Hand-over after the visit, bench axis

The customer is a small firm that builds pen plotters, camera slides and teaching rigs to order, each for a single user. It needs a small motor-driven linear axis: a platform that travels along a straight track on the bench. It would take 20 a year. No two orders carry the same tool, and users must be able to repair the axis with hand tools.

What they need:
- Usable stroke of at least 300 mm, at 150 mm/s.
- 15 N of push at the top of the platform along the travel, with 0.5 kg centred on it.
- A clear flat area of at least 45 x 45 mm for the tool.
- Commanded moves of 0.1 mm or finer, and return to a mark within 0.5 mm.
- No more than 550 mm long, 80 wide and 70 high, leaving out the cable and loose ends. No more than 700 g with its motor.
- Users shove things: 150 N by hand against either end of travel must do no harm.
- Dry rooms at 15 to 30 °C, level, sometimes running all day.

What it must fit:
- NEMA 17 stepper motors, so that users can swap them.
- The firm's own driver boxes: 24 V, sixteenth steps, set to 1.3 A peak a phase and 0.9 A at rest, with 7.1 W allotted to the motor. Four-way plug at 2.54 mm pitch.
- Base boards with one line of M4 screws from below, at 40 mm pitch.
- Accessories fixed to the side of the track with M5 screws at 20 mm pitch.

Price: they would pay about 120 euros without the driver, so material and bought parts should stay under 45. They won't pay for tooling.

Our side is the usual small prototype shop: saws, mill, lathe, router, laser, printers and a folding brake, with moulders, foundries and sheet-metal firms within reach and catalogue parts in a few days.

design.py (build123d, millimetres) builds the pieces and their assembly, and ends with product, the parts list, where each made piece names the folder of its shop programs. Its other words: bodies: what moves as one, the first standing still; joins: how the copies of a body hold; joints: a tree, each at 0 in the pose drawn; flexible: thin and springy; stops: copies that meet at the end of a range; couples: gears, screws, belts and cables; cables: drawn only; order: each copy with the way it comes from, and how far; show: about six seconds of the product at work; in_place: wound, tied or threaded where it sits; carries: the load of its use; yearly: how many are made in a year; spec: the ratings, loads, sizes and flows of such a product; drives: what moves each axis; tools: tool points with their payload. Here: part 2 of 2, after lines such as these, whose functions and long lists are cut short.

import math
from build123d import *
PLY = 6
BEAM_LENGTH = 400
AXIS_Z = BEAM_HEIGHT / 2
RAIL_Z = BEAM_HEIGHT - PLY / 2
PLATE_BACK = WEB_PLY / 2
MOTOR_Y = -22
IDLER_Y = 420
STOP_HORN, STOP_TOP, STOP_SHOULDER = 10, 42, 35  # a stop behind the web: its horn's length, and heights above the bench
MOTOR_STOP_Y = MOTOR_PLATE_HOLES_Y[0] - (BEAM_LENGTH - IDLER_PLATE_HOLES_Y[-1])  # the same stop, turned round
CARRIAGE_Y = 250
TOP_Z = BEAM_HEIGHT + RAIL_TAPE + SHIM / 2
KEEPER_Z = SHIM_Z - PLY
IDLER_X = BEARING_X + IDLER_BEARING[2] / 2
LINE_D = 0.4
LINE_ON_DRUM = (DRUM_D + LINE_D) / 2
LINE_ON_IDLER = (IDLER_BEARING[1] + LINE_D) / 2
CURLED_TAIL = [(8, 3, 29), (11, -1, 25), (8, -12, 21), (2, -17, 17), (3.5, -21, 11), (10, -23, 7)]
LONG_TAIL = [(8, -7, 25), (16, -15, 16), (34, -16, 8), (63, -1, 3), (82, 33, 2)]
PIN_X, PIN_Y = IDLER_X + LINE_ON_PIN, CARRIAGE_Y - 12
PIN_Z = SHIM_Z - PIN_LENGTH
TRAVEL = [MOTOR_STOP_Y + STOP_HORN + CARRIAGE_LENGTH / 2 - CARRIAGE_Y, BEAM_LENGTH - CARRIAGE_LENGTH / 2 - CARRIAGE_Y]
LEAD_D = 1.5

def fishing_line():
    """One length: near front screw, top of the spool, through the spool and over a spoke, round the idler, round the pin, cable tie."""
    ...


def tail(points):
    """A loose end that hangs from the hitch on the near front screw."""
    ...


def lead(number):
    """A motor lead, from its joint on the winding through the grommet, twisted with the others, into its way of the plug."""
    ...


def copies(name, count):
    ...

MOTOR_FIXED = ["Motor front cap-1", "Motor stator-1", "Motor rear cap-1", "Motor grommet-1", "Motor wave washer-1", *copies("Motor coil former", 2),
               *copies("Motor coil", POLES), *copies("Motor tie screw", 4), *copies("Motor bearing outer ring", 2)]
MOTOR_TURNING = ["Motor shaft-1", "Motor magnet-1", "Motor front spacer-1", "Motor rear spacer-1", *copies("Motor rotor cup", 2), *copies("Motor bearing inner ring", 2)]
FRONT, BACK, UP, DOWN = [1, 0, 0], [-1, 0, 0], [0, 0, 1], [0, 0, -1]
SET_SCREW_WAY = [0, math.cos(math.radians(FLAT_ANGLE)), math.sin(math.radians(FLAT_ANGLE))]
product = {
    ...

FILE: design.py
    "joins": [
        *[["Web-1", copy, "glue"] for copy in copies("Flange", 2)],
        *[[copy, "Flange-2", "glue"] for copy in copies("Rail tape", 2)],
        *[[copy, "Idler bearing outer ring-1", "glue"] for copy in copies("Idler flange", 2)],
        ["Motor label-1", "Motor stator-1", "glue"],
        ["Line pin-1", "Front keeper-1", "glue"],  # epoxy, flush with the keeper's top; the line's pull bears on the hole's wall
        # The tie's closed loop hooks on the screw; the line, which never slackens, draws it into the thread and up against the nut
        ["Cable tie-1", "Anchor screw-2", "tie"],
    ],
    "joints": [
        {"name": "travel", "type": "slide", "on": "frame", "moves": "carriage", "at": [0, CARRIAGE_Y, RAIL_Z], "axis": [0, 1, 0], "range": TRAVEL},
        {"name": "spool", "type": "hinge", "on": "frame", "moves": "spool", "at": [PLATE_BACK, MOTOR_Y, AXIS_Z], "axis": FRONT},
        {"name": "idler", "type": "hinge", "on": "frame", "moves": "idler", "at": [IDLER_X, IDLER_Y, AXIS_Z], "axis": FRONT},
    ],
    "stops": [{"joint": "travel", "at": TRAVEL[0], "between": ["Rear keeper-1", "Stop-2"]},
              {"joint": "travel", "at": TRAVEL[1], "between": ["Rear keeper-1", "Stop-1"]}],
    "couples": [
        {"follows": "spool", "drive": "travel", "ratio": -math.degrees(1 / LINE_ON_DRUM), "cable": True},
        {"follows": "idler", "drive": "travel", "ratio": -math.degrees(1 / LINE_ON_IDLER), "cable": True},
    ],
    "drives": [{"joint": "travel", "by": ["Motor stator-1", "Motor shaft-1"], "rated": 15, "peak": 26, "speed": 150, "brake": False}],
    "tools": [{"on": "Carriage top-1", "at": [0, CARRIAGE_Y, TOP_Z + PLY], "payload_kg": 0.5}],
    # Supply: a fused 24 V, 1 A adapter feeds a chopping step-and-direction driver in a box of its own, whose switch is the stop.
    # The driver (1.4 A rms a phase) is set to 1.3 A peak, 7.1 W, and to 0.9 A at rest, 3.4 W. The motor reaches 50 C at rest and 80 C
    # if it never stops; the end of its shaft stays cooler, within the ABS spool's 80.
    # The driver reaches the motor through the plug: grey and green are phase A, red and blue phase B; 24 AWG, 4.2 ohms a phase.
    # The stage has no brake, encoder, sensor or fan: its position is counted in steps.
    # The line is pre-stretched polyethylene braid that breaks at 300 N. It is tensioned to 30 N, more than the motor's stall pull, so that
    # no run ever slackens; the two runs put 105 N on the motor's front bearing, a sixth of its static rating.
    "cables": [
        *[{"d": LINE_D, "finish": "yellow plastic", "through": points} for points in (fishing_line(), tail(CURLED_TAIL), tail(LONG_TAIL))],
        *[{"d": LEAD_D, "finish": f"{colour} plastic", "through": lead(k)} for k, colour in enumerate(("grey", "#1f8a5b", "#1c4f9c", "#c8281e"))],
    ],
    "order": [
        {"put": ["Flange-1"]},
        {"put": ["Web-1"], "from": UP, "travel": 20},
        {"put": ["Flange-2"], "from": UP, "travel": 20},
        {"put": ["Rail tape-1"], "from": FRONT, "travel": 20},  # each tape is laid on the edge flat and then folded over
        {"put": ["Rail tape-2"], "from": BACK, "travel": 20},
        # The carriage is built round the rail, one side at a time: its screws hang in the top and locate each layer,
        # and each guide is pushed against a feeler on the rail while its nuts are done up
        {"put": ["Carriage top-1"], "from": UP, "travel": 20},
        {"put": copies("Anchor screw", 2) + copies("Carriage screw", 2), "from": UP, "travel": 40},
        {"group": "rear guide", "steps": [{"put": ["Spacer-2"]}, {"put": ["Spacer tape-2"], "from": FRONT, "travel": 20}]},
        {"put": ["@rear guide"], "from": DOWN, "travel": 25},
        {"put": ["Shim-2"], "from": DOWN, "travel": 25},
        {"put": ["Rear keeper-1"], "path": [[0, 0, -15], [-35, 0, 0]]},
        {"put": copies("Carriage nut", 2), "from": DOWN, "travel": 20},
        {"group": "front guide", "steps": [{"put": ["Spacer-1"]}, {"put": ["Spacer tape-1"], "from": BACK, "travel": 20}]},
        {"put": ["@front guide"], "path": [[0, 0, -30], [20, 0, 0]]},
        {"put": ["Shim-1"], "path": [[0, 0, -30], [20, 0, 0]]},
        {"group": "front keeper", "steps": [{"put": ["Front keeper-1"]}, {"put": ["Line pin-1"], "from": DOWN, "travel": 15}]},
        {"put": ["@front keeper"], "path": [[0, 0, -24], [30, 0, 0]]},
        {"put": copies("Anchor nut", 2), "from": DOWN, "travel": 20},
        # Each end goes on with its two screws already in its plate, and hangs by them in the web's close holes until its nuts are on
        {"group": "drive end", "steps": [
            {"put": MOTOR_FIXED + MOTOR_TURNING},
            {"put": ["Motor label-1"], "from": UP, "travel": 20},
            {"put": ["Motor plate-1"], "from": FRONT, "travel": 30},
            {"put": copies("Motor screw", 2), "from": FRONT, "travel": 20},
            {"group": "spool", "steps": [{"put": ["Spool-1"]}, {"put": ["Spool collar-1"], "from": BACK, "travel": 10}]},
            {"put": ["@spool"], "from": FRONT, "travel": 30},
            {"put": ["Set screw-1"], "from": SET_SCREW_WAY, "travel": 30},
            {"put": copies("Motor plate screw", 2), "from": FRONT, "travel": 35}]},
        {"put": ["@drive end"], "from": FRONT, "travel": 60},
        {"put": ["Stop-2"], "from": BACK, "travel": 20},
        {"put": ["Plate nut-1", "Plate nut-2"], "from": BACK, "travel": 20},
        {"group": "idler end", "steps": [
            {"put": ["Idler bearing inner ring-1", "Idler bearing outer ring-1"]},
            {"put": ["Idler bolt-1"], "from": FRONT, "travel": 50},
            {"put": ["Idler thin nut-1"], "from": BACK, "travel": 40},
            {"put": ["Idler flange-1"], "from": BACK, "travel": 40},  # the flanges pass over nut and head once these are tight
            {"put": ["Idler flange-2"], "from": FRONT, "travel": 10},
            {"put": ["Idler washer-1"], "from": BACK, "travel": 40},
            {"put": ["Idler plate-1"], "from": BACK, "travel": 40},
            {"put": ["Idler washer-2"], "from": BACK, "travel": 30},
            {"put": ["Idler lock nut-1"], "from": BACK, "travel": 30},
            {"put": copies("Idler plate screw", 2), "from": FRONT, "travel": 35}]},
        {"put": ["@idler end"], "from": FRONT, "travel": 50},
        {"put": ["Stop-1"], "from": BACK, "travel": 20},
        {"put": ["Plate nut-3", "Plate nut-4"], "from": BACK, "travel": 20},
        {"put": ["Cable tie-1"], "in_place": "tied"},
        {"put": ["Plug-1"], "from": UP, "travel": 20},  # crimped on the motor's leads
        {"put": copies("Harness binding", 4), "in_place": "wound"},
    ],
    "show": [{"move": {"travel": 115}, "seconds": 1.2}, {"move": {"travel": -195}, "seconds": 3}, {"move": {"travel": 0}, "seconds": 2}],
    "carries": [{"on": ["Carriage top-1"], "newtons": 5}],
    "spec": {
        "grams": 560,
        "volts": 24,
        "watts": 7.1,
        "mates": [["Motor plate-1", "NEMA 17"]],
        # The line's 30 N with the stall pull (44 N at most round idler and pin, 58 N to the spool), and a hand that pushes the carriage against either stop
        "loads": [{"on": "Idler bearing outer ring-1", "newtons": 88, "way": [0, -1, 0]}, {"on": "Spool-1", "newtons": 88, "way": [0, 1, 0]},
                  {"on": "Line pin-1", "newtons": 88, "way": [0, 1, 0], "at": [PIN_X, PIN_Y, PIN_Z + LINE_D]},
                  {"on": "Anchor screw-1", "newtons": 58, "way": [0, -1, 0]}, {"on": "Anchor screw-2", "newtons": 44, "way": [0, -1, 0]},
                  {"on": "Stop-1", "newtons": 150, "way": [0, 1, 0], "at": [-PLATE_BACK - PLY / 2, BEAM_LENGTH - STOP_HORN, KEEPER_Z + PLY / 2]},
                  {"on": "Stop-2", "newtons": 150, "way": [0, -1, 0], "at": [-PLATE_BACK - PLY / 2, MOTOR_STOP_Y + STOP_HORN, KEEPER_Z + PLY / 2]}],
    },
}
